Subject: Petrol concrete mixer for small builders

We supply small builders and hire counters. Many of their jobs have no mains power, and the ready-mix lorry can't reach the back garden. We want a petrol-driven tilting-drum concrete mixer on two wheels that one person can move and work. We expect to sell 2,000 a year.

A batch is 75 litres of wet concrete, about 180 kg. The drum should turn at 25 to 33 rpm. The mouth must be at least 350 mm clear, for a shovel. It must pour to either side into a barrow whose rim is 500 mm off the ground, stay at any working angle without being held, and not tip over on firm level ground, even while pouring. Releasing it to pour should take one hand and no more than 100 N with a full batch aboard.

It has to go through a 1 m garden gate and stand upright in a van with 1.5 m of headroom. Dry mass should be no more than 85 kg.

It will live outdoors, be splashed with cement and be hosed down every day. We want 300 hours of mixing with full batches before anything structural cracks. Starting, stopping, choke, fuel tap and oil check must be possible without taking anything off. Moving parts must be shielded to EN 12151.

Our works cost has to stay under 330 euros complete, engine included, so please don't spend money on tooling that 2,000 a year won't repay.

We build site machinery. We have machining, tube and sheet work, presses, welding and a paint line. Around us are the usual foundries, forges, moulders, metal spinners, extruders, rubber firms, heat treaters and gear cutters, and stockists for standard parts.

# The design

## What the batch does to the machine

180 kg is 1,770 N. I design for 2,000 N of mix and allow 400 N for the drum.

- **Turning:** mix carried 0.2 m off centre needs 1,770 × 0.2 = 354 Nm at the drum.
- **Tilting:** I allow 150 Nm, which is 2,000 N acting 75 mm from the tilt axis.
- **Drum on its side:** the full 2,400 N bends the spindle, and the bending reverses in the drum's floor at every turn.

## Pouring without tipping the engine

| Question | Chosen | Rejected, and why |
|---|---|---|
| How to pour | Drum swings in a U-shaped yoke between two posts | Tipping the whole machine: one person would handle 180 + 88 = 268 kg |
| Where the engine sits | Fixed to the stand, driving along the tilt axis | On the yoke: it would have to run upside down |
| Where the drum is driven | Ring gear round its middle, 126:10 | At the spindle: the gearbox must deliver 354 Nm; the pinion needs only 28 |
| Speed reduction | Engine with 6:1 box, then a belt | One belt: 8.8:1 from a 90 mm pulley needs one of 790 mm |
| How to tilt | Wheel fixed straight to the yoke | Geared wheel: lighter to turn, but costs another gear pair and its bearings; needed after all, as the tilt lock shows |

## Height: between barrow and van

The mouth's lip swings on a 410 mm radius. A 500 mm barrow puts the tilt axis at 910 mm or more. Locked near upright, 4° over, the lip stands 365 mm above the axis, so the van allows 1,500 − 365 = 1,135 mm. I choose 945 mm, near the low end, for easier shovelling. The crossbar's top is 431 mm below the axis, so the lip passes it by 21 mm.

The wheels stand 774 mm apart and the foot is 216 mm long. The tipping line passes about 240 mm from the drum's centre. With 88 kg of machine and 180 kg of mix, the mix's centre would have to lie about 355 mm out to tip it. The mouth's centre is never more than 351 mm out, so the mix cannot get there as a whole.

## Turning the drum

3,200 rpm ÷ 6 × 90/132 ÷ 12.6 = 28.9 rpm. I design the pinion for 30 Nm; at 364 rpm that is 1.14 kW, and the engine gives 1.8 kW.

The pinion shaft lies on the tilt axis inside one trunnion, so tilting disturbs neither belt nor mesh. Module 5.5 teeth with 2.5 mm of backlash can be used as cast. That saves gear cutting and tolerates a drum that sags. The engine's shelf slides 20 mm up to lay the belt on and 15 mm down to tighten it, jacked by a set screw.

## Carrying the drum from below

Two 6206 bearings sit 70 mm apart in a closed hub cup. With the drum on its side, the upper one carries 2,400 × 232/70 = 7,950 N. The 30 mm spindle sees 2,400 × 243 / 2,650 = 220 MPa at its seat, so it is quenched and tempered 42CrMo4.

The 1.5 mm drum floor cannot take that reversing moment alone. A 3 mm cone, 360 mm across, spreads it from the cup's top to the floor.

The yoke is 38 × 4 mm tube in S355. At the edge of the spindle seat it bends with 1,200 × 392 / 3,294 = 143 MPa. On its side, twist is added and the equivalent stress is about 170 MPa.

## Holding and releasing the tilt

The 532 mm handwheel rocks 5° on a bolt through the other trunnion. A spring pushes a 10 mm tooth into 13 mm slots in a fixed plate. There are fourteen positions: near upright, upside down, and 30, 50, 70, 100, 130 and 145° to either side. At 130° the lower cone wall lies level and keeps the last of the mix; at 145° it falls by 15°, with the lip still just outside the crossbar.

The spring (3.5 mm wire, 6.5 active coils, 51 N/mm) is compressed 7 mm. It asks 355 × 34.5/255 = 48 N at the rim, rising to about 70 N.

Once released, a drum pulling with 150 Nm can tear the wheel from one hand. It must be geared to the yoke, under a cover, so that one hand can release and steady a full drum with no more than 100 N, spring included, and lock it at every angle of the pour.

## Materials and processes at 2,000 a year

| Pieces | Material | Process | What it asks of the shape |
|---|---|---|---|
| Drum shells, hub cone | DC01 | Spun | Round, even wall, holes afterwards |
| Ring gear, pivot blocks | Cast iron | Sand cast | Draft, coarse teeth, stock on machined faces |
| Pinion | 42CrMo4 | Sand cast, teeth hardened | Drafted teeth |
| Spindle, pinion shaft | 42CrMo4 | Turned, ground | Stock on the bearing seats |
| Trunnions, seat; hub cup | S355; S235 | Turned | Seats clear of welds |
| Yoke | S355 | Bent, ends pressed flat | 140 mm bend radius |
| Posts, crossbar, braces, axle, handle | S235 | Sawn tube, welded | Stock sections, vents |
| Leg, foot, bracket head, shelf, gussets, lugs | S235 | Laser; folded where needed | Holes clear of bends |
| Spoke, blades | S355 | Laser, folded | Holes clear of bends |
| Housing panels, lid, struts | DC01 | Laser or turret punch, folded | Shared hole sizes |
| Index plate | DC01 | Dished, then pierced | Soft radii |
| Pinion guards, wheel centres | PP | Injection moulded | Draft, even walls |
| Large pulley | A380 | Die cast | Slides for the groove |
| Small pulley | 11SMnPb30 | Turned, broached | One chucking |

The cost aim decides for spinning: drawing dies for a 640 mm drum would not be repaid.

Engine, bearings, XPA 732 belt, keys, circlips and fasteners are bought. Tyres and gasket come from rubber firms.

## Keeping hands out and water off

A two-part guard covers the mesh, and a screwed guard stays over the belt when the lid is off. The housing is open at its end, so the controls can be reached. One engine gusset has a 50 mm notch for the dipstick. Ball bearings are sealed, the drum joint has a gasket, and sealing washers close the blade holes.

## Building it up

1. Weld and coat the frame, yoke, handwheel, lower drum and engine mount.
2. Bolt on leg and wheel bracket; fit the wheels.
3. Put pinion shaft, pinion, shims and pivot blocks on the yoke; lower it into the posts.
4. Fit index plate, spring and handwheel.
5. Build the drum round its spindle, lower it over the shims and bolt it from below.
6. Fit the pinion guard, back panel, shelf, pulleys and engine; tighten the belt.
7. Close the housing.

## Check against the brief

| Target | Verdict |
|---|---|
| 75 litres, 180 kg | To be tested: strength at the yoke's bolt hole, and volume, estimated at 90 litres level with the lip at 50° |
| 25 to 33 rpm | Met: 28.9 |
| Mouth 350 mm | Met: 409 |
| Barrow rim 500 mm, either side | Height met: lip never below 535. Emptying to be tested: past about 145° the lip comes over the crossbar |
| Stays at working angles | Missed in part: fourteen locked positions cover mixing and the pour up to 145°, but between them the wheel must be held |
| No tipping | Missed: by calculation the batch alone can't tip it, but a 590 N pull at the top of the handwheel can. Geared, 100 × 1.2 = 120 Nm meets 2,630 × 0.24 − 150 = 481 Nm; to be tested |
| Release under 100 N | Missed: 150 Nm puts 1,670 N on the tooth; friction of 0.15 adds 88 N to the spring's 63 N as the tooth leaves its slot, making about 150 N |
| One person moves it | To be tested: lifting the handle takes at most 88.1 × 9.81 × 419/875 = 414 N, as the engine's side rests on the wheels; if that is too heavy, the handle must reach further out |
| 1 m gate | Met: 856 mm |
| 1.5 m headroom | Met: 1,310 mm |
| 85 kg | Missed: 88.1 kg, plus the gear pair. Engine mount and housing must be searched for savings; will the buyer accept what stays above 85? |
| 300 hours | To be tested: the floor's welds are estimated at 132 MPa range with 200 kg on the drum's worse side, about 365 hours |
| Outdoors, hosed | To be tested |
| Controls and oil check | Controls met: choke and fuel tap end 3 mm inside the housing's open end, starter and stop switch outside it; oil check to be tested, as the hand has about 60 mm beside the fan housing |
| EN 12151 | To be tested: the ring gear is covered only round the mesh |
| 330 euros | Not costed; served by spun shells and as-cast teeth; the gear pair adds to it. Whether 2,000 a year repays the moulds for guards and wheel centres and the large pulley's die must be worked out too |

Of these weak spots I accept only the last:

- The stiff engine mount and hub cone cost the extra mass.
- At 150 Nm the wheel needs 590 N at the rim, a two-handed pull.
- Between the locks the wheel must be held, and at the last one of the pour, 145°, the lower cone wall falls by only 15°, which may not empty the drum.
- Under the spindle seat, the bolt hole weakens the yoke. The welded sleeve and seat must make that good, which needs a load test.
- The engine mount suits hand wheeling, not towing.

The model below still has the direct wheel and the full weight. It can't be released before the wheel is geared, the tests in the table are passed, the cost is known to be under 330 euros, and the mass is down to 85 kg or the buyer has accepted the excess.

design.py (build123d, millimetres) builds the pieces and their assembly, and ends with product, the parts list, where each made piece names the folder of its shop programs. Its other words: bodies: what moves as one, the first standing still; joins: how the copies of a body hold; joints: a tree, each at 0 in the pose drawn; after: joints that move first; holds_by: the pair that keeps a setting, or hand, or load; loose: taken away before the rest moves; stops: copies that meet at the end of a range; couples: gears, screws, belts and cables; springs: their two ends; order: each copy with the way it comes from, and how far; show: about six seconds of the product at work; comes_out: pulls right out; carries: the load of its use; yearly: how many are made in a year; spec: the ratings, loads, sizes and flows of such a product. Part 1 of 2:

FILE: design.py
"""Tilting-drum concrete mixer with a ring gear, a locking handwheel and a petrol engine."""
from itertools import accumulate
from math import acos, asin, cos, degrees, dist, hypot, pi, radians, sin, sqrt, tan

from build123d import *


CUT = Mode.SUBTRACT
UP = (Align.CENTER, Align.CENTER, Align.MIN)


def sind(a): return sin(radians(a))
def cosd(a): return cos(radians(a))
def tand(a): return tan(radians(a))


def at(origin, z, x=None):
    """A place whose z axis points along z."""
    return Plane(origin, x_dir=x, z_dir=z).location


# Stand
AXIS_Z, TILT = 945, 4  # the tilt axis; the upright lock position leans toward the user
POST_X, POST_W, POST_D, POST_BOTTOM, POST_TOP = 425, 40, 50, 410, 916
TUBE_WALL, TUBE_R = 2, 4
BAR_TOP, BAR_HALF, BRACE_REACH = 514, POST_X - POST_W / 2, 162
POST_FACE, CLASP = POST_X + POST_W / 2, POST_D + 1  # CLASP: inside the channels that clasp a post, with room for the coats
BOLT_X, BOLT_ZS, LEG_BOLT_Z, BLOCK_BOLT_Z, BRACKET_BOLT_Z = 420, (431, 493), 447, 898, 714
POST_SLEEVE, YOKE_SLEEVE, SLEEVE_WALL = 14, 16, 2.5  # welded in where a bolt would crush a tube
POST_SLEEVE_HOLE, YOKE_SLEEVE_HOLE = POST_SLEEVE + 0.25, YOKE_SLEEVE + 0.25
LEG_T, LEG_TOP, LEG_DEPTH, FOOT_T, HEAD_BOTTOM = 2.5, 518, 43, 3, 378
HEAD_DEPTH = 62
LEG_X, LEG_Y = POST_FACE + LEG_T, CLASP / 2 + LEG_T
HANDLE_D, HANDLE_WALL, HANDLE_HALF = 18, 1.5, 185
AXLE_X, AXLE_D, AXLE_WALL, AXLE_HALF = 419, 25, 2.5, 428
WHEEL_R, WHEEL_Y, RIM_R, TYRE_W, HUB_W = 100, 387, 74, 45, 50
WASHER_YS = (WHEEL_Y - HUB_W / 2 - 4.5, WHEEL_Y + HUB_W / 2 + 0.5)
PIN_YS = (WASHER_YS[0] - 2.5, WASHER_YS[1] + 6.5)
STRUT_T, STRUT_TOP, STRUT_SLOPE, STRUT_W, STRUT_DEPTH = 2, 416, 45, 56, 28
STRUT_L = (STRUT_TOP - WHEEL_R - AXLE_D / 2) / cosd(STRUT_SLOPE) - STRUT_T
RIB_FROM, RIB_TO, RIB_W, RIB_H = 50, 330, 6, 2.5

# Yoke and pivots; heights count from the tilt axis
YOKE_D, YOKE_WALL, YOKE_DROP, YOKE_R, YOKE_LEAN = 38, 4, 300, 140, 15
FLAT_X, FLAT_TOP, FLAT_L = 396, 30, 85  # the outer faces of the pressed ends
FLAT_W, FLAT_RUN = pi * (YOKE_D - YOKE_WALL) / 2 + YOKE_WALL, 1.2 * YOKE_D
PIVOT_D, JOURNAL_D, COLLAR_D, TRUNNION_BORE, TRUNNION_X = 42, 41.5, 48, 28, 377
BLOCK_R, FLANGE_X, EAR_Y = 27, 450, 42
STUB_L, STUB_W, STUB_D, STUB_GROOVE = 45, POST_W - 2 * TUBE_WALL - 0.6, POST_D - 2 * TUBE_WALL - 0.6, 1.2  # milled; the groove clears the tube's seam
# Each block is captive between a collar and a circlip; its two shims go on either side, to suit the posts
PIVOT_SHIM, PIVOT_CLIP, PIVOT_PLAY, CLIP_ROOM_R = (42.2, 52, 1), (39.5, 1.75), 0.3, 28
PIVOT_SHIM_XS = (BAR_HALF - PIVOT_PLAY - PIVOT_SHIM[2], FLANGE_X + PIVOT_PLAY)
PIVOT_CLIP_X = PIVOT_SHIM_XS[1] + PIVOT_SHIM[2]
SEAT_D, SEAT_FOOT, SEAT_TOP, YOKE_UNDER = 65, -294, -265, -YOKE_DROP - YOKE_D / 2

# Drum
DRUM_R, SHELL_T, DRUM_FLOOR, DRUM_TOP = 321, 1.5, -257.5, 351
FLOOR_R, CROWN_R, KNUCKLE_R, SHOULDER_R, CONE_ANGLE = 45, 440, 60, 40, 40
CURL_R, CURL_ANGLE = 6, 310  # the rolled lip of the mouth
INSIDE_R, SHOULDER_Z, LIP_R, LIP_DEPTH = DRUM_R - SHELL_T, 206, 358.5, 8
RING_IN, RING_OUT, RING_TOP, SCREW_R, SCREW_COUNT = 326, 355, 48, 335, 18
GASKET_IN, GASKET_OUT, GASKET_T, GASKET_SQUEEZED = 325, 349, 2, 1.6
GASKET_STOP = (6.4, 11, GASKET_SQUEEZED)  # washers in the gasket's holes, on which the screws clamp
GASKET_HOLE = GASKET_STOP[1] + 0.2
JOINT_Z = RING_TOP + SHELL_T + GASKET_SQUEEZED
FLANGE_HOLES = [Rot(0, 0, 10 + k * 360 / SCREW_COUNT) * Pos(SCREW_R, 0, JOINT_Z + SHELL_T) for k in range(SCREW_COUNT)]
BLADE_T, BLADE_OFFSET, BLADE_ANGLES, BLADE_TWIST = 3, 30, (16, 196), 12
BLADE_IN, BLADE_PAD, BLADE_WASHER = 232, (13, 37, 3), (8.4, 25, 2)  # the inner edge, and the pad on each tab
TAB_GAP = BLADE_PAD[2] + INSIDE_R - sqrt(INSIDE_R ** 2 - (BLADE_PAD[1] / 2) ** 2)
LOW_SCREW = Rot(0, 0, BLADE_TWIST) * at((DRUM_R, 0, -66), (1, 0, 0))
HIGH_SCREW = at((INSIDE_R, 0, SHOULDER_Z), (cosd(CONE_ANGLE), 0, sind(CONE_ANGLE)), (0, 1, 0)) * Pos(0, 44, SHELL_T)
LOW_SCREWS, HIGH_SCREWS = ([Rot(0, 0, a) * s for a in BLADE_ANGLES] for s in (LOW_SCREW, HIGH_SCREW))

# Drum bearings, 6206 in a welded cup
BIG_BEARING, BIG_ZS, BIG_CLIP = (30, 62, 16), (-240, -170), (65, 2)
CUP_D, CUP_FOOT, CUP_TOP, HUB_CONE_Z = 76, -262, -130, -137.5  # both welds lie clear of the seats
HUB_CONE_T, HUB_CONE_TOP_R, HUB_CONE_R = 3, 44, 180  # the cone takes the turning drum's bending off its thin floor
SHIM_T, SHIMS, SPINDLE_FOOT, SPINDLE_COLLAR_R = 1, 3, -277, 19  # three shims more or fewer set the mesh
HUB_VENT = at((0, CUP_D / 2, -206), (0, 1, 0))  # airs the dry room under the hub cone while it is welded and baked
# Only the ring that turns is tight: the outer one in the drum (N7), the inner one on the pinion shaft (m5); the other slides (g6, H7)
SEAT_TIGHT, JOURNAL_TIGHT, JOURNAL_SLIP, SEAT_RELIEF, CLIP_PLAY = 0.02, 0.01, 0.01, 0.25, 0.2

# Gears: 126 : 10. The ring may sink 2.5 or rise 1.5; a full batch sinks it 1
MODULE, RING_TEETH, PINION_TEETH, PRESSURE_ANGLE, SHIFT, BACKLASH, CROWNING = 5.5, 126, 10, 20, 0.35, 2.5, 0.1
PITCH_R, TEETH_IN, TIP_Z, ROOT_Z = MODULE * PINION_TEETH / 2, 339, 25, 38
BASE_R, PINION_TIP_R, PINION_FOOT_R, PINION_ROOT_R, PINION_DRAFT = PITCH_R * cosd(PRESSURE_ANGLE), 34.5, 24, 21, 1.2
PINION_X, PINION_W, PINION_L, PINION_HUB, CROSS_PIN_AT, CROSS_PIN_D = 338, 21, 37, 28, 29, 5
GUARD_T, GUARD_BACK, GUARD_TOP, GUARD_WING, GUARD_TAB, GUARD_GAP, LUG_T = 2.5, 401.5, 52, 232, 3.5, 4.5, 3
GUARD_TIP, DRUM_SAG = 281, 5  # the wings stand off further than the middle, as a loaded drum sags toward them
GUARD_SCREWS = [(372, 61), (390, 61), (342, -98)]

# Belt drive: 6202 bearings, SPA grooves, DIN 6885 keys
SMALL_BEARING, SMALL_XS, SMALL_CLIP = (15, 35, 11), (382, 433), (37, 1.5)
SHAFT_D, SHAFT_COLLAR_R, ENGINE_SHAFT_D = SMALL_BEARING[0], 10, 16
KEY_W, KEY_L, ENGINE_KEY_L, KEY_DEPTH, KEYWAY_DEPTH = 5, 32, 18, 3, 2.3
BELT_X, BELT_SPAN, LARGE_R, SMALL_R, PULLEY_W, LARGE_HUB = 486, 190.5, 66, 45, 20, 40
PULLEY_END, OUTPUT_Z = BELT_X + PULLEY_W / 2, AXIS_Z - BELT_SPAN
KEY_X = PULLEY_END - LARGE_HUB + 2 + KEY_L / 2

# Tilt lock; the wheel stands square when it is pulled out
ROCK_X, ROCK, WHEEL_END = 490, 5, 538
HANDWHEEL_R, HANDWHEEL_D, HANDWHEEL_WALL, HANDWHEEL_OUT = 255, 22, 1.5, 29
SPOKE_T, SPOKE_W, SPOKE_BACK, SPOKE_DEPTH = 3, 74, 36, 14
CHEEK_T, CHEEK_Y, CHEEK_BACK = 5, JOURNAL_D / 2 + 0.4, SPOKE_BACK - SPOKE_T
INDEX_R, INDEX_T, INDEX_H, SLOT_W, SLOT_RS = 112.5, 2.5, 14, 13, (83, 94)
LOCK_ANGLES = [TILT, 180, *[s * a for a in (30, 50, 70, 100, 130, 145) for s in (1, -1)]]  # from upright; a full batch mixes at 50, the last of it pours at 145
TOOTH_Z, TOOTH_T, TOOTH_W, TOOTH_L = 86, 8, 10, 5.5
SPRING_D, SPRING_WIRE, SPRING_L, SPRING_FREE, SPRING_FLAT, SPRING_FLAT_L = 20, 3.5, 42, 49, 17, 28
SPRING_OUT = SPOKE_BACK - SPOKE_T / 2
SPRING_Z = (SPRING_FLAT - (SPRING_OUT - SPRING_D / 2) * sind(ROCK)) / cosd(ROCK)

# Engine housing
PANEL_T, BACK_T, BOX_HALF, BOX_BOTTOM, BOX_TOP, BOX_END = 1.2, 2, 179, 589, 1033, 690
NOTCH_Z, NOSE_X, NOSE_Z, LID_KINK, LID_SLOPE, SKIRT, KNOB_AT = 857, 750, 893, 504, 9, 21, 214
NOSE_TOP = BOX_TOP - (NOSE_X - LID_KINK) * tand(LID_SLOPE)
BACK_SCREWS = [(467, 671 + 104 * k) for k in range(4)]
FLOOR_SCREWS, NOSE_SCREWS = [(560, 601), (664, 601)], [(738, 906), (738, 966)]
SIDE_SCREWS, CLINCH_HOLE = BACK_SCREWS + FLOOR_SCREWS + NOSE_SCREWS, 8.7
VENT_D, VENT_X, VENT_PITCH, VENT_ROW = 15, 512, 33, 28.5
VENT_FIELDS = [(938, 3, 6), (777, 5, 5)]  # top row, rows, holes in a long row
PLATE_T, PLATE_BOTTOM, PLATE_SHOULDER, PLUG_D, PLUG_Y = 5, 658, 890, 12, 20
BACK_X, SHELF_X = FLANGE_X + BACK_T, FLANGE_X + BACK_T + PLATE_T  # the inner faces of the back panel and of its plate
SHELF_T, SHELF_TOP, SHELF_END, SHELF_HALF, SHELF_LIP = 3, 631, 660, 100, 9
SHELF_BOLT_Y, SHELF_BOLT_ZS = 85, [697 + 78 * k for k in range(3)]
SHELF_BOLTS = [(s * SHELF_BOLT_Y, z) for s in (-1, 1) for z in SHELF_BOLT_ZS]
GUSSET_Y, GUSSET_TOP, GUSSET_TIP, GUSSET_FLANGE = SHELF_HALF + SHELF_T, SHELF_BOLT_ZS[-1] + 16, 650, 30
ENGINE_BOLTS, CRANK_Z, ENGINE_FOOT = [(x, y) for x in (570, 640) for y in (-85, 85)], 716, 12
OIL_X, OIL_Y, OIL_Z, OIL_RISE, OIL_ROOM = 610, 55, 681, 0.6, 50  # the engine's oil filler, its slope, and the room for fingers round it
BRACKET_T, FAN_R, PANEL_LIP = 3, 104, 15
SHELF_UP, SHELF_DOWN, TENSION_X, TENSION_Z, TENSION_L, WELD_HOLE = 20, 15, 478, 665, 50, 10.5  # up to lay the belt on, down to tension it
BELT_GUARD_T, BELT_GUARD_X, BELT_GUARD_TOP, BELT_GUARD_HALF, GEARBOX_X = 1.5, 509.5, 1018.5, BOX_HALF - BACK_T - 0.3, 513
EXHAUST, EXHAUST_PORT = (628, 880), 88  # in the far side
LOUVRE, LOUVRES = (70, 10, 6), [54 + 18 * k for k in range(9)]  # long, wide, high; their places down the slope
LID_BACK, STUD_D, STUD_Y, STUD_Z = BACK_X + 0.5, 4, 150, 1025.5  # two studs hook the lid into the back panel

# Where the main groups lie
YOKE = Pos(0, 0, AXIS_Z) * Rot(TILT, 0, 0)
RIGHT, LEFT = (YOKE * at((0, 0, 0), (s, 0, 0), (0, 0, 1)) for s in (1, -1))  # z runs out along the tilt axis
HANDWHEEL = YOKE * Pos(-ROCK_X, 0, 0) * Rot(0, ROCK, 0)
OUTPUT = at((0, 0, OUTPUT_Z), (1, 0, 0), (0, 0, 1))
LID = Pos(LID_KINK, 0, BOX_TOP - PANEL_T) * Rot(0, LID_SLOPE, 0) * Pos(0, 0, PANEL_T)  # the lid's sloping top
KNOB = LID * Pos(KNOB_AT, 0, 0)
NOSE = at((NOSE_X, 0, 0), (-1, 0, 0), (0, 0, 1))


# ---- Features that several pieces share

def turned(*points):
    """A profile of (radius, z) revolved about z."""
    with BuildPart() as part:
        with BuildSketch(Plane.XZ):
            Polygon(*points)
        revolve(axis=Axis.Z)
    return part.part


def spun(line, t, side):
    """A wall of thickness t on one side of a line in XY, revolved about z."""
    with BuildPart() as part:
        with BuildSketch(Plane.XZ):
            add(Face(line.offset_2d(t, side=side)))
        revolve(axis=Axis.Z)
    return part.part


def sleeve(outside, bore, length, start=0):
    with BuildPart() as part:
        with BuildSketch(Plane.XY.offset(start)):
            Circle(outside / 2)
            Circle(bore / 2, mode=CUT)
        extrude(amount=length)
    return part.part


def box_tube(start, end):
    with BuildPart() as part:
        with BuildSketch(Plane.XY.offset(start)):
            RectangleRounded(POST_W, POST_D, TUBE_R)
            offset(amount=-TUBE_WALL, mode=CUT)
        extrude(amount=end - start)
    return part.part


def flange(a, b, t, wall, angle=90, corner=2):
    """A bend of inside radius t on the edge a-b of a sheet that lies to its left, and the wall beyond.
    wall: its length, or its free corners as (along the edge, away from the bend). A negative angle folds down."""
    edge = Vector(b) - Vector(a)
    corners = wall if isinstance(wall, list) else [(0, wall), (edge.length, wall)]
    hinge = Axis((0, 0, 2 * t if angle > 0 else -t), (-1 if angle > 0 else 1, 0, 0))
    with BuildPart() as part:
        with BuildSketch(Plane.XZ):
            Rectangle(edge.length, t, align=Align.MIN)
        revolve(axis=hinge, revolution_arc=abs(angle))
        with BuildSketch(mode=Mode.PRIVATE) as outline:
            Polygon((0, 0), *[(u, -v) for u, v in corners], (edge.length, 0))
            if corner:
                fillet(outline.vertices().filter_by(lambda v: v.Y < -1), corner)
        extrude(outline.face().rotate(hinge, abs(angle)), t, dir=Vector(0, 0, 1).rotate(hinge, abs(angle)))
    return at(a, (0, 0, 1), edge) * part.part


def channel(start, end, inside, t, wall):
    """A web along x with both edges folded up. wall: its depth outside, or its free corners as (x, depth)."""
    half = inside / 2 - t
    corners = wall if isinstance(wall, list) else [(start, wall), (end, wall)]
    with BuildPart() as part:
        with BuildSketch():
            Polygon((start, -half), (end, -half), (end, half), (start, half))
        extrude(amount=t)
        add(flange((start, -half), (end, -half), t, [(x - start, depth - 2 * t) for x, depth in corners]))
        add(mirror(part.part, Plane.XZ, mode=Mode.PRIVATE))
    return part.part


def across(*spots):
    """Places for holes along y, at (x, z)."""
    return [at((x, 0, z), (0, 1, 0)) for x, z in spots]


# ---- Stand

def make_post(sleeves):
    with BuildPart() as part:
        add(box_tube(POST_BOTTOM, POST_TOP))
        with Locations(*across((0, BLOCK_BOLT_Z))):
            Hole(4.5)
        with Locations(*sleeves):
            Hole(POST_SLEEVE_HOLE / 2)
    return part.part


CLASP_SLEEVES = across(*[(BOLT_X - POST_X, z) for z in BOLT_ZS])


def make_leg_post(): return make_post([*CLASP_SLEEVES, at((0, 0, LEG_BOLT_Z), (1, 0, 0))])
def make_engine_post(): return make_post([*CLASP_SLEEVES, *across((0, BRACKET_BOLT_Z))])
def make_post_sleeve(): return sleeve(POST_SLEEVE, POST_SLEEVE - 2 * SLEEVE_WALL, POST_D)
def make_leg_sleeve(): return sleeve(POST_SLEEVE, POST_SLEEVE - 2 * SLEEVE_WALL, POST_W)


def make_crossbar():
    with BuildPart() as part:
        add(box_tube(-BAR_HALF, BAR_HALF))
        with Locations(at((0, -POST_D / 2, 0), (0, 1, 0))):
            Cylinder(2, 10, mode=CUT)  # vent for welding
    return part.part


def make_brace():
    """Mitred at both ends; its long face lies on y = 0."""
    half = BRACE_REACH * cosd(45)
    with BuildPart() as part:
        with Locations((0, -POST_D / 2)):
            add(box_tube(-half, half))
        for s in (1, -1):
            split(bisect_by=Plane((0, 0, s * half), z_dir=(0, 1, -s)))
        with Locations(at((0, -POST_D, 0), (0, 1, 0))):
            Cylinder(2, 10, mode=CUT)  # vent for welding
    return part.part


def make_leg():
    with BuildPart() as part:
        add(channel(FOOT_T, LEG_TOP, CLASP, LEG_T, LEG_DEPTH))
        with Locations(*across(*[(z, LEG_X - BOLT_X) for z in BOLT_ZS]), (LEG_BOLT_Z, 0)):
            Hole(4.5)
    return part.part


def make_foot():
    width, length = 84, 216
    with BuildPart() as part:
        with BuildSketch() as plate:
            Rectangle(width, length)
            fillet(plate.vertices().group_by(Axis.X)[-1], 8)
            with Locations((width / 2 - 20, 0)):
                Circle(5, mode=CUT)  # for a ground peg
        extrude(amount=FOOT_T)
        add(flange((-width / 2, length / 2), (-width / 2, -length / 2), FOOT_T, 12, 60))
    return part.part


def make_handle(): return sleeve(HANDLE_D, HANDLE_D - 2 * HANDLE_WALL, 2 * HANDLE_HALF, -HANDLE_HALF)


def make_bracket_head():
    with BuildPart() as part:
        add(channel(HEAD_BOTTOM, LEG_TOP, CLASP, LEG_T, [(HEAD_BOTTOM, HEAD_DEPTH), (STRUT_TOP, HEAD_DEPTH), (LEG_TOP, LEG_DEPTH)]))
        with Locations(*across(*[(z, LEG_X - BOLT_X) for z in BOLT_ZS])):
            Hole(4.5)
    return part.part


def make_strut():
    """A tapered channel with a rib; its lower end straddles the axle."""
    top, end, wall = STRUT_W / 2 - 2 * STRUT_T, AXLE_D / 2 - STRUT_T, STRUT_DEPTH - 2 * STRUT_T
    with BuildPart() as part:
        with BuildSketch():
            Polygon((0, -top), (STRUT_L, -end), (STRUT_L, end), (0, top))
        extrude(amount=STRUT_T)
        add(flange((0, -top), (STRUT_L, -end), STRUT_T, [(wall + 1, wall), (hypot(STRUT_L, top - end), wall)], corner=0))
        add(mirror(part.part, Plane.XZ, mode=Mode.PRIVATE))
        for z, mode in ((0, Mode.ADD), (STRUT_T, CUT)):
            for level, grow in ((z, 2 * RIB_H), (z - RIB_H, 0)):
                with BuildSketch(Plane(((RIB_FROM + RIB_TO) / 2, 0, level))):
                    SlotOverall(RIB_TO - RIB_FROM + grow, RIB_W + grow)
            loft(ruled=True, mode=mode)
    return part.part


def make_axle():
    with BuildPart() as part:
        add(sleeve(AXLE_D, AXLE_D - 2 * AXLE_WALL, 2 * AXLE_HALF, -AXLE_HALF))
        with Locations(*across(*[(0, s * y) for y in PIN_YS for s in (1, -1)])):
            Hole(2.5)
    return part.part


def make_wheel_centre():
    """Rim and hub, joined by a web that steps in and out six times."""
    wall, web, half, bore = 3, 14, TYRE_W / 2 - 1.5, AXLE_D / 2 + 0.2
    with BuildPart() as part:
        add(sleeve(2 * RIM_R - wall, 2 * bore + wall, 2 * web, -web))
        for side, turn in ((1, 15), (-1, 45)):
            with BuildSketch(Plane((0, 0, side * web), x_dir=(1, 0, 0), z_dir=(0, 0, -side))):
                with PolarLocations(wall / 2 / sind(15) - 0.8, 6, side * turn):
                    Polygon((0, 0), (RIM_R, -RIM_R * tand(15)), (RIM_R, RIM_R * tand(15)))
            extrude(amount=2 * web - wall, taper=1, mode=CUT)
        rim = [(RIM_R - wall - 0.4, 0), (RIM_R - wall + 0.1, half), (RIM_R - 0.4, half), (RIM_R, 2), (RIM_R + 1.5, 1.5), (RIM_R + 1.6, 0)]
        hub = [(bore, 0), (bore + 0.25, HUB_W / 2), (bore + wall, HUB_W / 2), (bore + wall + 0.5, 0)]
        for half_profile in (rim, hub):
            add(turned(*half_profile, *[(r, -z) for r, z in half_profile[-2:0:-1]]))
    return part.part


def make_tyre():
    with BuildPart() as part:
        with BuildSketch(Plane.XZ) as section:
            with Locations((RIM_R - 0.5, 0)):  # stretched over the rim, whose bead bites into it
                Rectangle(WHEEL_R - RIM_R + 0.5, TYRE_W, align=(Align.MIN, Align.CENTER))
            fillet(section.vertices().group_by(Axis.X)[-1], 9)
            with Locations(*[(r, s * (TYRE_W / 2 + 0.7)) for r in (81, 88) for s in (1, -1)]):
                Circle(1.5, mode=CUT)
        revolve(axis=Axis.Z)
    return part.part

# ---- Yoke and pivots

def yoke_path():
    """The corners of one half of the tube's centre line, from the middle to where it starts to flatten."""
    x, end = FLAT_X - YOKE_D / 2, FLAT_TOP - FLAT_L - FLAT_RUN
    knee = end - YOKE_R * tand(YOKE_LEAN / 2)
    return [(0, -YOKE_DROP), (x - (YOKE_DROP + knee) * tand(YOKE_LEAN), -YOKE_DROP), (x, knee), (x, end + 0.01)]

def make_yoke():
    x, end = yoke_path()[-1]
    flat = Plane((FLAT_X - YOKE_WALL, 0, FLAT_TOP - FLAT_L))
    with BuildPart() as part:
        with BuildLine(Plane.XZ) as path:
            FilletPolyline(*yoke_path(), radius=YOKE_R)
        with BuildSketch(Plane.YZ) as section:
            with Locations((0, -YOKE_DROP)):
                Circle(YOKE_D / 2)
                Circle(YOKE_D / 2 - YOKE_WALL, mode=CUT)
        sweep(path=path.wire())
        for inset, mode in ((0, Mode.ADD), (YOKE_WALL, CUT)):
            with BuildSketch(Plane((x, 0, end))):
                Circle(YOKE_D / 2 - inset)
            with BuildSketch(flat):
                SlotOverall(FLAT_W - 2 * inset, 2 * (YOKE_WALL - inset) or 0.2, rotation=90)
            loft(ruled=True, mode=mode)
        with BuildSketch(flat):
            SlotOverall(FLAT_W, 2 * YOKE_WALL, rotation=90)
        extrude(amount=FLAT_L)
        mirror(about=Plane.YZ)
        with Locations(at((0, 0, 0), (1, 0, 0))):
            Hole(PIVOT_D / 2)
        Hole(YOKE_SLEEVE_HOLE / 2)
    return part.part


def make_yoke_sleeve(): return sleeve(YOKE_SLEEVE, YOKE_SLEEVE - 2 * SLEEVE_WALL, YOKE_D)


def trunnion_outside(end):
    r, collar = JOURNAL_D / 2, PIVOT_SHIM_XS[0]
    return [(r - 1, TRUNNION_X), (r, TRUNNION_X + 1), (r, FLAT_X), (COLLAR_D / 2, FLAT_X), (COLLAR_D / 2, collar), (r, collar), (r, end - 1), (r - 1, end)]


def trunnion(end, bore):
    with BuildPart() as part:
        add(turned(*trunnion_outside(end), (bore / 2, end), (bore / 2, TRUNNION_X)))
        add(sleeve(COLLAR_D, PIVOT_CLIP[0], PIVOT_CLIP[1] + 0.1, PIVOT_CLIP_X), mode=CUT)  # DIN 471 groove
    return part.part


def make_wheel_trunnion():
    with BuildPart() as part:
        add(trunnion(WHEEL_END, TRUNNION_BORE))
        with Locations(*across((0, ROCK_X))):
            Hole(5.1)
        with Locations((SPRING_FLAT, 0, WHEEL_END)):
            Box(10, COLLAR_D, SPRING_FLAT_L, align=(Align.MIN, Align.CENTER, Align.MAX), mode=CUT)  # the spring stands here
    return part.part


DRIVE_END, SPACER_X, SMALL_GROOVE_W = 457, SMALL_XS[1] + SMALL_BEARING[2], SMALL_CLIP[1] + 0.1
SMALL_CLIP_XS = (SMALL_XS[0] - SMALL_GROOVE_W, SPACER_X + CLIP_PLAY)


def make_drive_trunnion():
    with BuildPart() as part:
        add(trunnion(DRIVE_END, SMALL_BEARING[1]))
        for x in SMALL_CLIP_XS:
            add(sleeve(SMALL_CLIP[0], TRUNNION_BORE, SMALL_GROOVE_W, x), mode=CUT)  # DIN 472 grooves
    return part.part


def block_casting(stock=0):
    """Barrel, oval flange, and the foot from which the stub is milled; parted on the axis."""
    inner, outer, rest = -POST_W / 2 - stock, FLANGE_X - POST_X + stock, AXIS_Z - POST_TOP
    with BuildPart() as part:
        with BuildSketch(Plane.YZ.offset(FLANGE_X - POST_X - 10)):
            Ellipse(EAR_Y + 13, BLOCK_R + 1)
        extrude(amount=10 + stock)
        with BuildSketch(Plane.XZ):
            Polygon((15, 0), (15.7, -30), (40, -30), (40, 30), (15.7, 30))
        extrude(amount=60, both=True, mode=Mode.INTERSECT)
        with BuildSketch(Plane.YZ.offset(inner)):
            Circle(BLOCK_R)
        extrude(amount=outer - inner)
        with BuildSketch():
            with Locations((-3, 0)):
                RectangleRounded(POST_W + 7, POST_D + 1, 3)
        extrude(amount=-rest - STUB_L, taper=1)
        split(bisect_by=Plane.YZ.offset(inner))
    return part.part


def make_pivot_block():
    with BuildPart() as part:
        add(block_casting())
        with BuildSketch(Plane.XY.offset(POST_TOP - AXIS_Z)):
            Rectangle(2 * POST_W, 2 * POST_D)
            RectangleRounded(STUB_W, STUB_D, 4, mode=CUT)
            with Locations((STUB_W / 2 - STUB_GROOVE + 8, 0)):
                Circle(8)
        extrude(amount=-STUB_L, mode=CUT)
        with Locations(at((0, 0, 0), (1, 0, 0))):
            Hole(PIVOT_D / 2)
        with Locations(*[at((0, y, 0), (1, 0, 0)) for y in (EAR_Y, -EAR_Y)]):
            Hole(4)  # M8
        with Locations(*across((0, BLOCK_BOLT_Z - AXIS_Z))):
            Hole(4.25)
    return part.part


SEAT_NECK = BIG_ZS[0] - SHIMS * SHIM_T
SEAT_OUTSIDE = [(SEAT_D / 2, SEAT_FOOT), (SEAT_D / 2, SEAT_TOP - 1), (SEAT_D / 2 - 1, SEAT_TOP), (22, SEAT_TOP), (22, SEAT_NECK - 0.5), (21.5, SEAT_NECK)]


def make_spindle_seat():
    with BuildPart() as part:
        add(turned(*SEAT_OUTSIDE, (BIG_BEARING[0] / 2, SEAT_NECK), (BIG_BEARING[0] / 2, SEAT_FOOT)))
        with Locations(at((0, 0, -YOKE_DROP), (1, 0, 0))):
            Hole(YOKE_D / 2)  # the saddle on the yoke
    return part.part


SPINDLE_TOP, SPINDLE_COLLAR, SPINDLE_TAP = BIG_ZS[1] + BIG_BEARING[2], (BIG_ZS[0] + BIG_BEARING[2], BIG_ZS[1]), (10, 24, 30)


def tapped(d, thread, drilled):
    """A blind tapped hole that runs down from z = 0."""
    core = (d - {6: 1, 10: 1.5}[d]) / 2
    return turned((0, 0), (d / 2, 0), (d / 2, -thread), (core, -thread), (core, -drilled), (0, -drilled - core / tand(70)))


def make_spindle():
    r, slip, (low, high) = (BIG_BEARING[0] - JOURNAL_SLIP) / 2, BIG_BEARING[0] / 2 - 0.02, SPINDLE_COLLAR
    with BuildPart() as part:
        add(turned((0, SPINDLE_FOOT), (r - 1, SPINDLE_FOOT), (slip, SPINDLE_FOOT + 1), (slip, SEAT_NECK), (r, SEAT_NECK), (r, low), (SPINDLE_COLLAR_R, low),
                   (SPINDLE_COLLAR_R, high), (r, high), (r, SPINDLE_TOP - 1), (r - 1, SPINDLE_TOP), (0, SPINDLE_TOP)))
        with Locations(at((0, 0, SPINDLE_FOOT), (0, 0, -1))):
            add(tapped(*SPINDLE_TAP), mode=CUT)
    return part.part


# ---- Drum

def lower_line():
    """The inside of the lower shell, from the hub to the edge of the flange."""
    crown = degrees(asin((INSIDE_R - KNUCKLE_R - FLOOR_R) / (CROWN_R - KNUCKLE_R)))
    with BuildLine() as line:
        floor = Line((CUP_D / 2 + 0.1, DRUM_FLOOR), (FLOOR_R, DRUM_FLOOR))
        dish = JernArc(floor @ 1, (1, 0), CROWN_R, crown)
        knuckle = JernArc(dish @ 1, dish % 1, KNUCKLE_R, 90 - crown)
        FilletPolyline(knuckle @ 1, (INSIDE_R, RING_TOP + SHELL_T), (RING_OUT - 1, RING_TOP + SHELL_T), radius=6)
    return line.wire()


def on_cone(z): return Vector(INSIDE_R - (z - SHOULDER_Z) * tand(CONE_ANGLE), z)


CURL_START = on_cone(DRUM_TOP - CURL_R - CURL_R * sind(CONE_ANGLE))


def upper_line(*neck):
    """The inside of the upper shell, from the lip round the flange to where the curl begins, or on through the corners of a neck not yet curled."""
    with BuildLine() as line:
        FilletPolyline((LIP_R, JOINT_Z - LIP_DEPTH), (LIP_R, JOINT_Z), (INSIDE_R, JOINT_Z), (INSIDE_R, SHOULDER_Z), *(neck or [CURL_START]), radius=[3, 6, SHOULDER_R, *[4] * len(neck[1:])])
    return line.wire()


def curl_line():
    with BuildLine() as line:
        JernArc(CURL_START, (-sind(CONE_ANGLE), cosd(CONE_ANGLE)), CURL_R, -CURL_ANGLE)
    return line.wire()


def make_shell(line, side, blade_screws):
    with BuildPart() as part:
        add(spun(line, SHELL_T, side))
        with Locations(*FLANGE_HOLES):
            Cylinder(3.3, 12, mode=CUT)
        with Locations(*blade_screws):
            Cylinder(4.5, 12, mode=CUT)
    return part.part


def make_lower_shell(): return make_shell(lower_line(), Side.RIGHT, LOW_SCREWS)
def make_upper_shell(): return make_shell(upper_line(), Side.RIGHT, HIGH_SCREWS) + spun(curl_line(), SHELL_T, Side.RIGHT)


def hub_cone_line():
    foot = DRUM_FLOOR + CROWN_R - sqrt(CROWN_R ** 2 - (HUB_CONE_R - FLOOR_R) ** 2)
    with BuildLine() as line:
        FilletPolyline((CUP_D / 2 + 0.1, HUB_CONE_Z), (HUB_CONE_TOP_R, HUB_CONE_Z), (HUB_CONE_R, foot), radius=10)
    return line.wire()


def make_hub_cone(): return spun(hub_cone_line(), HUB_CONE_T, Side.LEFT)


CUP_OUTSIDE = [(CUP_D / 2 - 1, CUP_FOOT), (CUP_D / 2, CUP_FOOT + 1), (CUP_D / 2, CUP_TOP - 1), (CUP_D / 2 - 1, CUP_TOP)]
BIG_SEAT_R, BIG_CLIP_Z = (BIG_BEARING[1] - SEAT_TIGHT) / 2, BIG_ZS[0] - CLIP_PLAY
CUP_CORE_D, CUP_FLOOR, RELIEF_R = 34, CUP_TOP - 7, BIG_BEARING[1] / 2 + SEAT_RELIEF
CUP_INSIDE = [(RELIEF_R + 1, CUP_FOOT), (RELIEF_R, CUP_FOOT + 1), (RELIEF_R, BIG_CLIP_Z - 1), (BIG_SEAT_R, BIG_CLIP_Z), (BIG_SEAT_R, SPINDLE_TOP),
              (25, SPINDLE_TOP), (25, SPINDLE_TOP + 3), (CUP_CORE_D / 2, SPINDLE_TOP + 3)]
CUP_RELIEF = [(BIG_SEAT_R, SPINDLE_COLLAR[0] + 1), (RELIEF_R, SPINDLE_COLLAR[0] + 3), (RELIEF_R, SPINDLE_COLLAR[1] - 3), (BIG_SEAT_R, SPINDLE_COLLAR[1] - 1)]


def make_hub_cup():
    with BuildPart() as part:
        add(turned(*CUP_OUTSIDE, (0, CUP_TOP), (0, CUP_FLOOR), (CUP_CORE_D / 2, CUP_FLOOR), *CUP_INSIDE[::-1]))
        add(turned((0, CUP_RELIEF[0][1]), *CUP_RELIEF, (0, CUP_RELIEF[-1][1])), mode=CUT)  # eased between the seats
        add(sleeve(BIG_CLIP[0], 50, -BIG_CLIP[1] - 0.15, BIG_CLIP_Z), mode=CUT)  # DIN 472 groove
        with Locations(HUB_VENT):
            Cylinder(1.5, 20, mode=CUT)
    return part.part


def make_gasket():
    with BuildPart() as part:
        with BuildSketch():
            Circle(GASKET_OUT)
            Circle(GASKET_IN, mode=CUT)
            with Locations(*[(h.position.X, h.position.Y) for h in FLANGE_HOLES]):
                Circle(GASKET_HOLE / 2, mode=CUT)
        extrude(amount=GASKET_T)
    return part.part


def involute(angle): return tan(angle) - angle


def half_tooth(r):
    """Half the angle that a pinion tooth takes at radius r, in radians; radial under the base circle."""
    return (pi / 2 + 2 * SHIFT * tand(PRESSURE_ANGLE)) / PINION_TEETH + involute(radians(PRESSURE_ANGLE)) - involute(acos(min(1, BASE_R / r)))


def half_gap(x, z):
    """Half a gap of the ring at radius x and height z: the rack that rolls there with the drafted pinion."""
    r = x * PINION_TEETH / RING_TEETH
    return r * half_tooth(r) - (PINION_X + PINION_W - x) * tand(PINION_DRAFT) + BACKLASH / 2 + (r - z) * tan(acos(BASE_R / r))


def ring_casting():
    """A flat ring with crowned face-gear teeth below; parted on its back."""
    with BuildPart() as gap:
        for x, ease in ((TEETH_IN - 1, CROWNING), ((TEETH_IN + RING_OUT) / 2, 0), (RING_OUT + 1, CROWNING)):
            with BuildSketch(Plane.YZ.offset(x)) as section:
                flank = [(half_gap(x, z) + ease, z) for z in (TIP_Z - 1, ROOT_Z)]
                Polygon(*flank, *[(-y, z) for y, z in flank[::-1]])
                fillet(section.vertices().group_by(Axis.Y)[-1], 1.5)
        loft(ruled=True)
    with BuildPart() as part:
        add(turned((RING_IN, RING_TOP), (RING_OUT, RING_TOP), (RING_OUT - 0.5, TIP_Z), (TEETH_IN + 0.4, TIP_Z), (TEETH_IN, ROOT_Z), (RING_IN + 0.4, ROOT_Z)))
        with PolarLocations(0, RING_TEETH):
            add(gap.part, mode=CUT)
    return part.part


def make_ring_gear():
    with BuildPart() as part:
        add(ring_casting())
        with Locations(*FLANGE_HOLES):
            Hole(3)  # M6
    return part.part


BLADE = at((0, BLADE_OFFSET + BLADE_T, 0), (0, -1, 0), (1, 0, 0))  # x is the drum's radius, y its height


def make_blade():
    """A windowed paddle that lies close to the line of its screws, with a tab to the wall and a tab to the cone"""
    t, gap = BLADE_T, TAB_GAP
    wall = (INSIDE_R - gap - 2 * t - (BLADE_OFFSET + 2 * t) * sind(BLADE_TWIST)) / cosd(BLADE_TWIST)
    cone = Vector(INSIDE_R - (gap + 2 * t) * cosd(CONE_ANGLE), SHOULDER_Z - (gap + 2 * t) * sind(CONE_ANGLE))
    low, high = (cone + Vector(-sind(CONE_ANGLE), cosd(CONE_ANGLE)) * s for s in (22, 66))
    with BuildPart() as part:
        with BuildSketch() as paddle:
            Polygon((250, -140), (280, -140), (wall, -90), (wall, -42), (wall - 4, -30), (wall - 4, 190), (low.X, low.Y), (high.X, high.Y), (BLADE_IN, 215), (BLADE_IN, -90))
            fillet(paddle.vertices().filter_by(lambda v: v.X < 285 and v.Y < 220), 10)
            with Locations(*[(BLADE_IN + 35, y) for y in (-10, 70, 150)]):
                RectangleRounded(38, 56, 12, mode=CUT)
        extrude(amount=t)
        add(flange((wall, -90), (wall, -42), t, 48, -90 - BLADE_TWIST))
        add(flange(low, high, t, 42))
        with Locations(BLADE.inverse() * LOW_SCREW, BLADE.inverse() * HIGH_SCREW):
            Cylinder(4.5, 20, mode=CUT)
    return part.part


# ---- Drive

def pinion_casting():
    """Involute teeth with profile shift, drafted from the hub's side."""
    with BuildPart() as part:
        for z, draft in ((0, PINION_W * tand(PINION_DRAFT)), (PINION_W, 0)):
            radii = (BASE_R, BASE_R + 0.5, PITCH_R, PITCH_R + 3, PINION_TIP_R - draft)
            with BuildSketch(Plane.XY.offset(z)):
                with BuildLine():
                    for k in range(PINION_TEETH):
                        point = lambda r, s, n=k: Vector(r, 0).rotate(Axis.Z, n * 360 / PINION_TEETH + s * degrees(half_tooth(r) - draft / r))
                        for s in (1, -1):
                            Line(point(PINION_FOOT_R, s), point(BASE_R, s))
                            ThreePointArc(*[point(r, s) for r in radii[:3]])
                            ThreePointArc(*[point(r, s) for r in radii[2:]])
                        Line(point(radii[-1], -1), point(radii[-1], 1))
                        ThreePointArc(point(PINION_FOOT_R, 1), point(PINION_ROOT_R - draft, 0, k + 0.5), point(PINION_FOOT_R, -1, k + 1))
                make_face()
        loft(ruled=True)
        add(turned((0, PINION_W), (PINION_HUB / 2 + 0.4, PINION_W), (PINION_HUB / 2, PINION_L), (0, PINION_L)))
        fillet(part.edges(Select.LAST).filter_by(GeomType.CIRCLE).filter_by(lambda e: e.is_closed).sort_by(Axis.Z)[0], 2.5)
    return part.part


def make_pinion():
    with BuildPart() as part:
        add(pinion_casting())
        Hole(SHAFT_D / 2)
        with Locations(*across((0, CROSS_PIN_AT))):
            Hole(CROSS_PIN_D / 2)
    return part.part


def key_shape(shaft_d, length):
    """A round-ended key, or its seat, sunk in the +x side of a shaft along z."""
    with BuildPart() as part:
        with BuildSketch(Plane.YZ.offset(shaft_d / 2 - KEY_DEPTH)):
            SlotOverall(length, KEY_W, rotation=90)
        extrude(amount=KEY_W)
    return part.part


SHAFT_END, SHAFT_COLLAR, SHAFT_TAP = PULLEY_END - 1, (SMALL_XS[0] + SMALL_BEARING[2], SMALL_XS[1]), (6, 16, 19)


def make_pinion_shaft():
    r, slip, (low, high) = (SHAFT_D + JOURNAL_TIGHT) / 2, SHAFT_D / 2 - 0.015, SHAFT_COLLAR
    with BuildPart() as part:
        add(turned((0, PINION_X), (r - 1, PINION_X), (slip, PINION_X + 1), (slip, SMALL_XS[0] - 1), (r, SMALL_XS[0] - 1), (r, low), (SHAFT_COLLAR_R, low), (SHAFT_COLLAR_R, high),
                   (r, high), (r, SPACER_X + 1), (slip, SPACER_X + 1), (slip, SHAFT_END - 1), (r - 1, SHAFT_END), (0, SHAFT_END)))
        with Locations((0, 0, SHAFT_END)):
            add(tapped(*SHAFT_TAP), mode=CUT)
        with Locations((0, 0, KEY_X)):
            add(key_shape(SHAFT_D, KEY_L), mode=CUT)
        with Locations(*across((0, PINION_X + CROSS_PIN_AT))):
            Hole(CROSS_PIN_D / 2)
    return part.part


SPACER = (21, SHAFT_D + 0.2, PULLEY_END - LARGE_HUB - SPACER_X)


def make_pulley_spacer(): return sleeve(*SPACER)


def groove(datum, angle):
    """One flank of an SPA groove about z = 0, from the rim down."""
    return [(datum + rise, 5.5 + rise * tand(angle / 2)) for rise in (2.75, -11)]


def keyed_bore(d):
    with BuildPart() as part:
        Cylinder(d / 2, 100)
        Box(d / 2 + KEYWAY_DEPTH, KEY_W, 100, align=(Align.MIN, Align.CENTER, Align.CENTER))
    return part.part


def large_pulley_casting():
    (top, wide), (root, narrow) = groove(LARGE_R, 38)
    rim = [(root, narrow), (top, wide), (top, PULLEY_W / 2 - 0.5), (root - 2, narrow + 2.5), (root - 4, 2.25), (16, 2.25)]
    hub = [(13.6, 4), (13.3, PULLEY_W / 2), (0, PULLEY_W / 2), (0, PULLEY_W / 2 - LARGE_HUB), (13, PULLEY_W / 2 - LARGE_HUB), (13.7, -4)]
    with BuildPart() as part:
        with BuildSketch(Plane.XZ) as section:
            Polygon(*rim, *hub, *[(r, -z) for r, z in rim[::-1]])
            fillet(section.vertices().filter_by(lambda v: 13.5 < v.X < LARGE_R), 1)
        revolve(axis=Axis.Z)
    return part.part


def make_large_pulley():
    with BuildPart() as part:
        add(large_pulley_casting())
        add(keyed_bore(SHAFT_D), mode=CUT)
    return part.part


def make_small_pulley():
    flank = groove(SMALL_R, 34)
    side = [(0, PULLEY_W / 2), (flank[0][0] - 0.5, PULLEY_W / 2), (flank[0][0], PULLEY_W / 2 - 0.5), *flank]
    with BuildPart() as part:
        add(turned(*side, *[(r, -z) for r, z in side[::-1]]))
        add(keyed_bore(ENGINE_SHAFT_D), mode=CUT)
    return part.part


FLAT_IN = FLAT_X - 2 * YOKE_WALL
UPPER_LUG = [(FLAT_IN, FLAT_TOP), (FLAT_X, FLAT_TOP), (FLAT_X, 67), (366, 67), (366, 55)]
LOWER_LUG = [(FLAT_IN, -46), (FLAT_IN, -26), (374, -26), (335, -60), (335, -105), (350, -105), (350, -86)]


def make_lug(outline, screws):
    """Welded on the yoke's flat; it lies between the tabs of the guard's halves, which their screws clamp on it"""
    with BuildPart() as part:
        with BuildSketch():
            Polygon(*outline)
            with Locations(*screws):
                Circle(2.25, mode=CUT)
        extrude(amount=LUG_T)
    return part.part


def make_upper_lug(): return make_lug(UPPER_LUG, GUARD_SCREWS[:2])
def make_lower_lug(): return make_lug(LOWER_LUG, GUARD_SCREWS[2:])


def guard_body(inset):
    """The front half's outside, or with an inset its room; every face leans away from the parting at y = 0."""
    with BuildPart() as part:
        with BuildSketch(Plane.XY.offset(-100)):
            with BuildLine():
                Polyline((GUARD_TIP, -GUARD_WING - 10), (200, -GUARD_WING - 10), (200, 10), (GUARD_BACK + 0.2, 10), (GUARD_BACK - 0.8, -37), (386, -41))
                RadiusArc((386, -41), (GUARD_TIP, -GUARD_WING - 10), 400)
            make_face()
            if inset:
                offset(amount=-inset, kind=Kind.INTERSECTION)
        extrude(amount=200)
        split(bisect_by=Plane((0, 0, GUARD_TOP), z_dir=(0, tand(1), -1)).offset(inset))
        split(bisect_by=Plane((400, 0, -50), z_dir=(-0.12, 0.26, 1)).offset(inset))
        split(bisect_by=Plane((0, -GUARD_WING, 0), z_dir=(0, 1, 0)))
    return part.part

def guard_room():
    """All that the guard keeps clear of: drum, ring gear, pinion, the yoke's flat and lugs, the collar and its screws."""
    with BuildPart() as part:
        add(guard_body(GUARD_T))
        with BuildSketch(Plane.XY.offset(12)):
            Circle(332)
        extrude(amount=-142)
        with BuildSketch(Plane.XY.offset(12)):
            SlotCenterToCenter(2 * DRUM_SAG, 2 * (LIP_R + SHELL_T + GUARD_GAP), rotation=90)
        extrude(amount=78)
        with BuildSketch(Plane.XZ):
            Polygon((355, 30), (FLAT_X + 1, 30), (FLAT_X + 1, 75), (355, 75))
            Polygon((320, -115), (FLAT_IN, -115), (FLAT_IN, -40), (320, -40))
        extrude(amount=LUG_T / 2)
        with BuildSketch(Plane.XZ):
            with Locations((FLAT_X - YOKE_WALL, -50)):
                Rectangle(2 * YOKE_WALL + 2, 30)
        extrude(amount=FLAT_W / 2 + 0.5, taper=1)
        with Locations(at((GUARD_BACK, 0, 0), (1, 0, 0))):
            Cylinder(COLLAR_D / 2, 10)
        with Locations(*across(*GUARD_SCREWS)):
            Cylinder(2.25, 2 * GUARD_TAB)
    return part.part


def make_front_guard():
    with BuildPart() as part:
        add(guard_body(0))
        with BuildSketch(Plane.XZ):
            Polygon((360, 48), (399, 48), (399, 70), (360, 70))
            Polygon((325, -110), (352, -110), (354, -84), (384, -51), (325, -57))
        extrude(amount=GUARD_TAB)
        split(bisect_by=Plane.XZ)
        add(guard_room(), mode=CUT)
    return part.part


def make_rear_guard(): return mirror(make_front_guard(), Plane.XZ)


# ---- Handwheel and lock

RIM_VENT = Rot(0, 0, 90) * Pos(HANDWHEEL_R, 0, HANDWHEEL_D / 2)  # for welding


def make_handwheel_rim():
    with BuildPart() as part:
        Torus(HANDWHEEL_R, HANDWHEEL_D / 2)
        Torus(HANDWHEEL_R, HANDWHEEL_D / 2 - HANDWHEEL_WALL, mode=CUT)
        with Locations(RIM_VENT):
            Cylinder(1.5, 8, mode=CUT)
    return part.part


def make_spoke():
    """One shallow channel right across the rim; the tongue in its window guides the spring and stops the pull."""
    inner, seat = HANDWHEEL_R - HANDWHEEL_D / 2, SPRING_Z + SPRING_L
    half = sqrt(inner ** 2 - (SPOKE_W / 2) ** 2)
    with BuildPart() as part:
        add(channel(-half, half, SPOKE_W - 2 * SPOKE_T, SPOKE_T, SPOKE_DEPTH))
        with BuildSketch():
            Circle(inner + 0.6)
            Rectangle(2 * HANDWHEEL_R, SPOKE_W - 4 * SPOKE_T - 2, mode=Mode.INTERSECT)
        extrude(amount=SPOKE_T)
        with BuildSketch():
            with Locations((seat, 0)):
                RectangleRounded(86, PIVOT_D + 2, 6, align=(Align.MAX, Align.CENTER))
                Rectangle(seat - SPRING_FLAT, 9, align=(Align.MAX, Align.CENTER), mode=CUT)
        extrude(amount=SPOKE_T, mode=CUT)
    return part.part


def make_cheek():
    """Stands on the spoke beside the trunnion; the pivot bolt passes through the origin."""
    with BuildPart() as part:
        with BuildSketch() as plate:
            Polygon((-18, -CHEEK_BACK), (110, -CHEEK_BACK), (110, 14), (-18, 14))
            fillet(plate.vertices().group_by(Axis.Y)[-1], 4)
            Circle(5.15, mode=CUT)
        extrude(amount=CHEEK_T)
    return part.part


def make_lock_tooth():
    """Ties the cheeks together; its shoulders stop on the index plate"""
    shoulder = (ROCK_X - FLANGE_X - INDEX_H - (TOOTH_Z + TOOTH_T) * sind(ROCK)) / cosd(ROCK)
    side = [(-CHEEK_BACK, CHEEK_Y), (shoulder, CHEEK_Y), (shoulder, TOOTH_W / 2), (shoulder + TOOTH_L, TOOTH_W / 2)]
    with BuildPart() as part:
        with BuildSketch() as plate:
            Polygon(*[(x, -y) for x, y in side], *side[::-1])
            chamfer(plate.vertices().group_by(Axis.X)[-1], 0.4)
        extrude(amount=TOOTH_T)
    return part.part


def make_lock_spring(): return sleeve(SPRING_D, SPRING_D - 2 * SPRING_WIRE, SPRING_L)


def index_line():
    with BuildLine() as line:
        FilletPolyline((CLIP_ROOM_R, 0), (55, 0), (71, INDEX_H - INDEX_T), (INDEX_R - INDEX_T, INDEX_H - INDEX_T), (INDEX_R - INDEX_T, 2), radius=[8, 6, 5])
    return line.wire()


SLOT_ANGLES = [-a for a in LOCK_ANGLES]


def make_index_plate():
    with BuildPart() as part:
        add(spun(index_line(), INDEX_T, Side.LEFT))
        with BuildSketch():
            with Locations(*[Rot(0, 0, a) * Pos(sum(SLOT_RS) / 2, 0) for a in SLOT_ANGLES]):
                SlotCenterToCenter(SLOT_RS[1] - SLOT_RS[0], SLOT_W)
            with Locations((0, EAR_Y), (0, -EAR_Y)):
                Circle(4.25)
        extrude(amount=INDEX_H, mode=CUT)
    return part.part


# ---- Engine housing

def back_holes():
    """What passes through both the back panel and its plate."""
    with BuildSketch() as holes:
        with Locations((AXIS_Z, 0)):
            Circle(CLIP_ROOM_R)
        with Locations((AXIS_Z, EAR_Y), (AXIS_Z, -EAR_Y)):
            Circle(4.5)
        with Locations(*[(z + (SHELF_UP - SHELF_DOWN) / 2, y) for y, z in SHELF_BOLTS]):
            SlotCenterToCenter(SHELF_UP + SHELF_DOWN, 9)  # the shelf slides here
    return holes.sketch


def make_back_panel():
    with BuildPart() as part:
        add(channel(BOX_BOTTOM, BOX_TOP, 2 * (BOX_HALF - BACK_T), BACK_T, 30))
        with BuildSketch():
            add(back_holes())
            with Locations((STUD_Z, STUD_Y), (STUD_Z, -STUD_Y)):
                Circle(STUD_D / 2 + 0.4)
        extrude(amount=BACK_T, mode=CUT)
        with Locations(*across(*[(z, x - FLANGE_X) for x, z in BACK_SCREWS])):
            Hole(3.5)
    return part.part


def make_back_plate():
    """Inside the back panel, stitch welded round its edge and plug welded over the bracket; it leads the engine's weight to bracket and pivot block"""
    side = [(PLATE_BOTTOM, GUSSET_Y), (PLATE_SHOULDER, GUSSET_Y), (AXIS_Z + CLIP_ROOM_R + 12, 35)]
    with BuildPart() as part:
        with BuildSketch() as plate:
            Polygon(*[(z, -y) for z, y in side], *side[::-1])
            fillet(plate.vertices(), 8)
            add(back_holes(), mode=CUT)
            with Locations(*[(z, y) for y in (-PLUG_Y, PLUG_Y) for z in SHELF_BOLT_ZS]):
                Circle(PLUG_D / 2, mode=CUT)
        extrude(amount=PLATE_T)
    return part.part


def make_housing_bracket():
    with BuildPart() as part:
        add(channel(675, 868, CLASP, BRACKET_T, [(675, 42), (825, 42), (868, 16)]))
        with Locations(*across((BRACKET_BOLT_Z, FLANGE_X - POST_X))):
            Hole(4.5)
    return part.part


def make_shelf():
    """Welded on the gussets' feet, and by its lip to their ears."""
    edge = SHELF_X + 3 * SHELF_T
    with BuildPart() as part:
        with BuildSketch():
            Polygon((edge, -SHELF_HALF), (SHELF_END, -SHELF_HALF), (SHELF_END, SHELF_HALF), (edge, SHELF_HALF))
            with Locations(*ENGINE_BOLTS):
                Circle(4.5, mode=CUT)
            with Locations((TENSION_X, 0)):
                Circle(WELD_HOLE / 2, mode=CUT)
        extrude(amount=SHELF_T)
        add(flange((edge, SHELF_HALF), (edge, -SHELF_HALF), SHELF_T, SHELF_LIP))
    return part.part


def make_near_gusset():
    """Its ear is bolted to the back plate, and the engine's bolts pass through its foot"""
    edge = SHELF_X + 2 * SHELF_T
    with BuildPart() as part:
        with BuildSketch():
            Polygon((edge, SHELF_TOP), (SHELF_END, SHELF_TOP), (SHELF_END, GUSSET_TIP), (edge + 12, GUSSET_TOP), (edge, GUSSET_TOP))
        extrude(amount=SHELF_T)
        add(flange((edge, GUSSET_TOP), (edge, SHELF_TOP + 2), SHELF_T, GUSSET_FLANGE, -90))
        add(flange((edge + 2, SHELF_TOP), (SHELF_END, SHELF_TOP), SHELF_T, GUSSET_FLANGE, -90))
        with Locations(*[at((SHELF_X, z, SHELF_BOLT_Y - GUSSET_Y), (1, 0, 0)) for z in SHELF_BOLT_ZS]):
            Hole(WELD_HOLE / 2)
        with Locations(*[at((x, SHELF_TOP, y - GUSSET_Y), (0, 1, 0)) for x, y in ENGINE_BOLTS if y > 0]):
            Hole(4.5)
    return part.part


def make_far_gusset():
    """Cut back at the oil filler, so that the dipstick comes out and a funnel goes in"""
    with BuildPart() as part:
        add(mirror(make_near_gusset(), Plane.XY.offset(SHELF_T / 2), mode=Mode.PRIVATE))
        with Locations((OIL_X, OIL_Z + OIL_RISE * (GUSSET_Y - OIL_Y))):
            Hole(OIL_ROOM / 2)
        fillet(part.edges(Select.LAST).filter_by(Axis.Z), 5)
    return part.part


def make_tension_lug():
    """Welded to the back plate; the tip of a set screw, turned from under the housing, bears on it and jacks the shelf down"""
    return channel(SHELF_X, TENSION_X + 16, 44, SHELF_T, 19)


def make_belt_guard():
    """Shuts belt and pulleys off from the engine; it slips down over shaft and gussets, and the side screws hold it"""
    t, bottom, depth = BELT_GUARD_T, SHELF_TOP + 6, BELT_GUARD_X - BACK_X - 2
    top, half = BELT_GUARD_TOP - 2 * t, BELT_GUARD_HALF - 2 * t
    with BuildPart() as part:
        with BuildSketch():
            Polygon((bottom, -half), (top, -half), (top, half), (bottom, half))
            for y, z, width in ((0, OUTPUT_Z + 5, 31), *[(s * (GUSSET_Y + SHELF_T / 2), GUSSET_TOP - 35, 9) for s in (1, -1)]):
                with Locations((bottom, y)):
                    SlotCenterToCenter(2 * (z - bottom), width, mode=CUT)
        extrude(amount=t)
        add(flange((bottom, -half), (top - 2, -half), t, depth - 2 * t - 2))
        add(mirror(part.part, Plane.XZ, mode=Mode.PRIVATE))
        add(flange((top, 2 - half), (top, half - 2), t, depth - 2 * t))
        with Locations(*across(*[(z, BELT_GUARD_X - x) for x, z in BACK_SCREWS])):
            Hole(CLINCH_HOLE / 2)
    return part.part
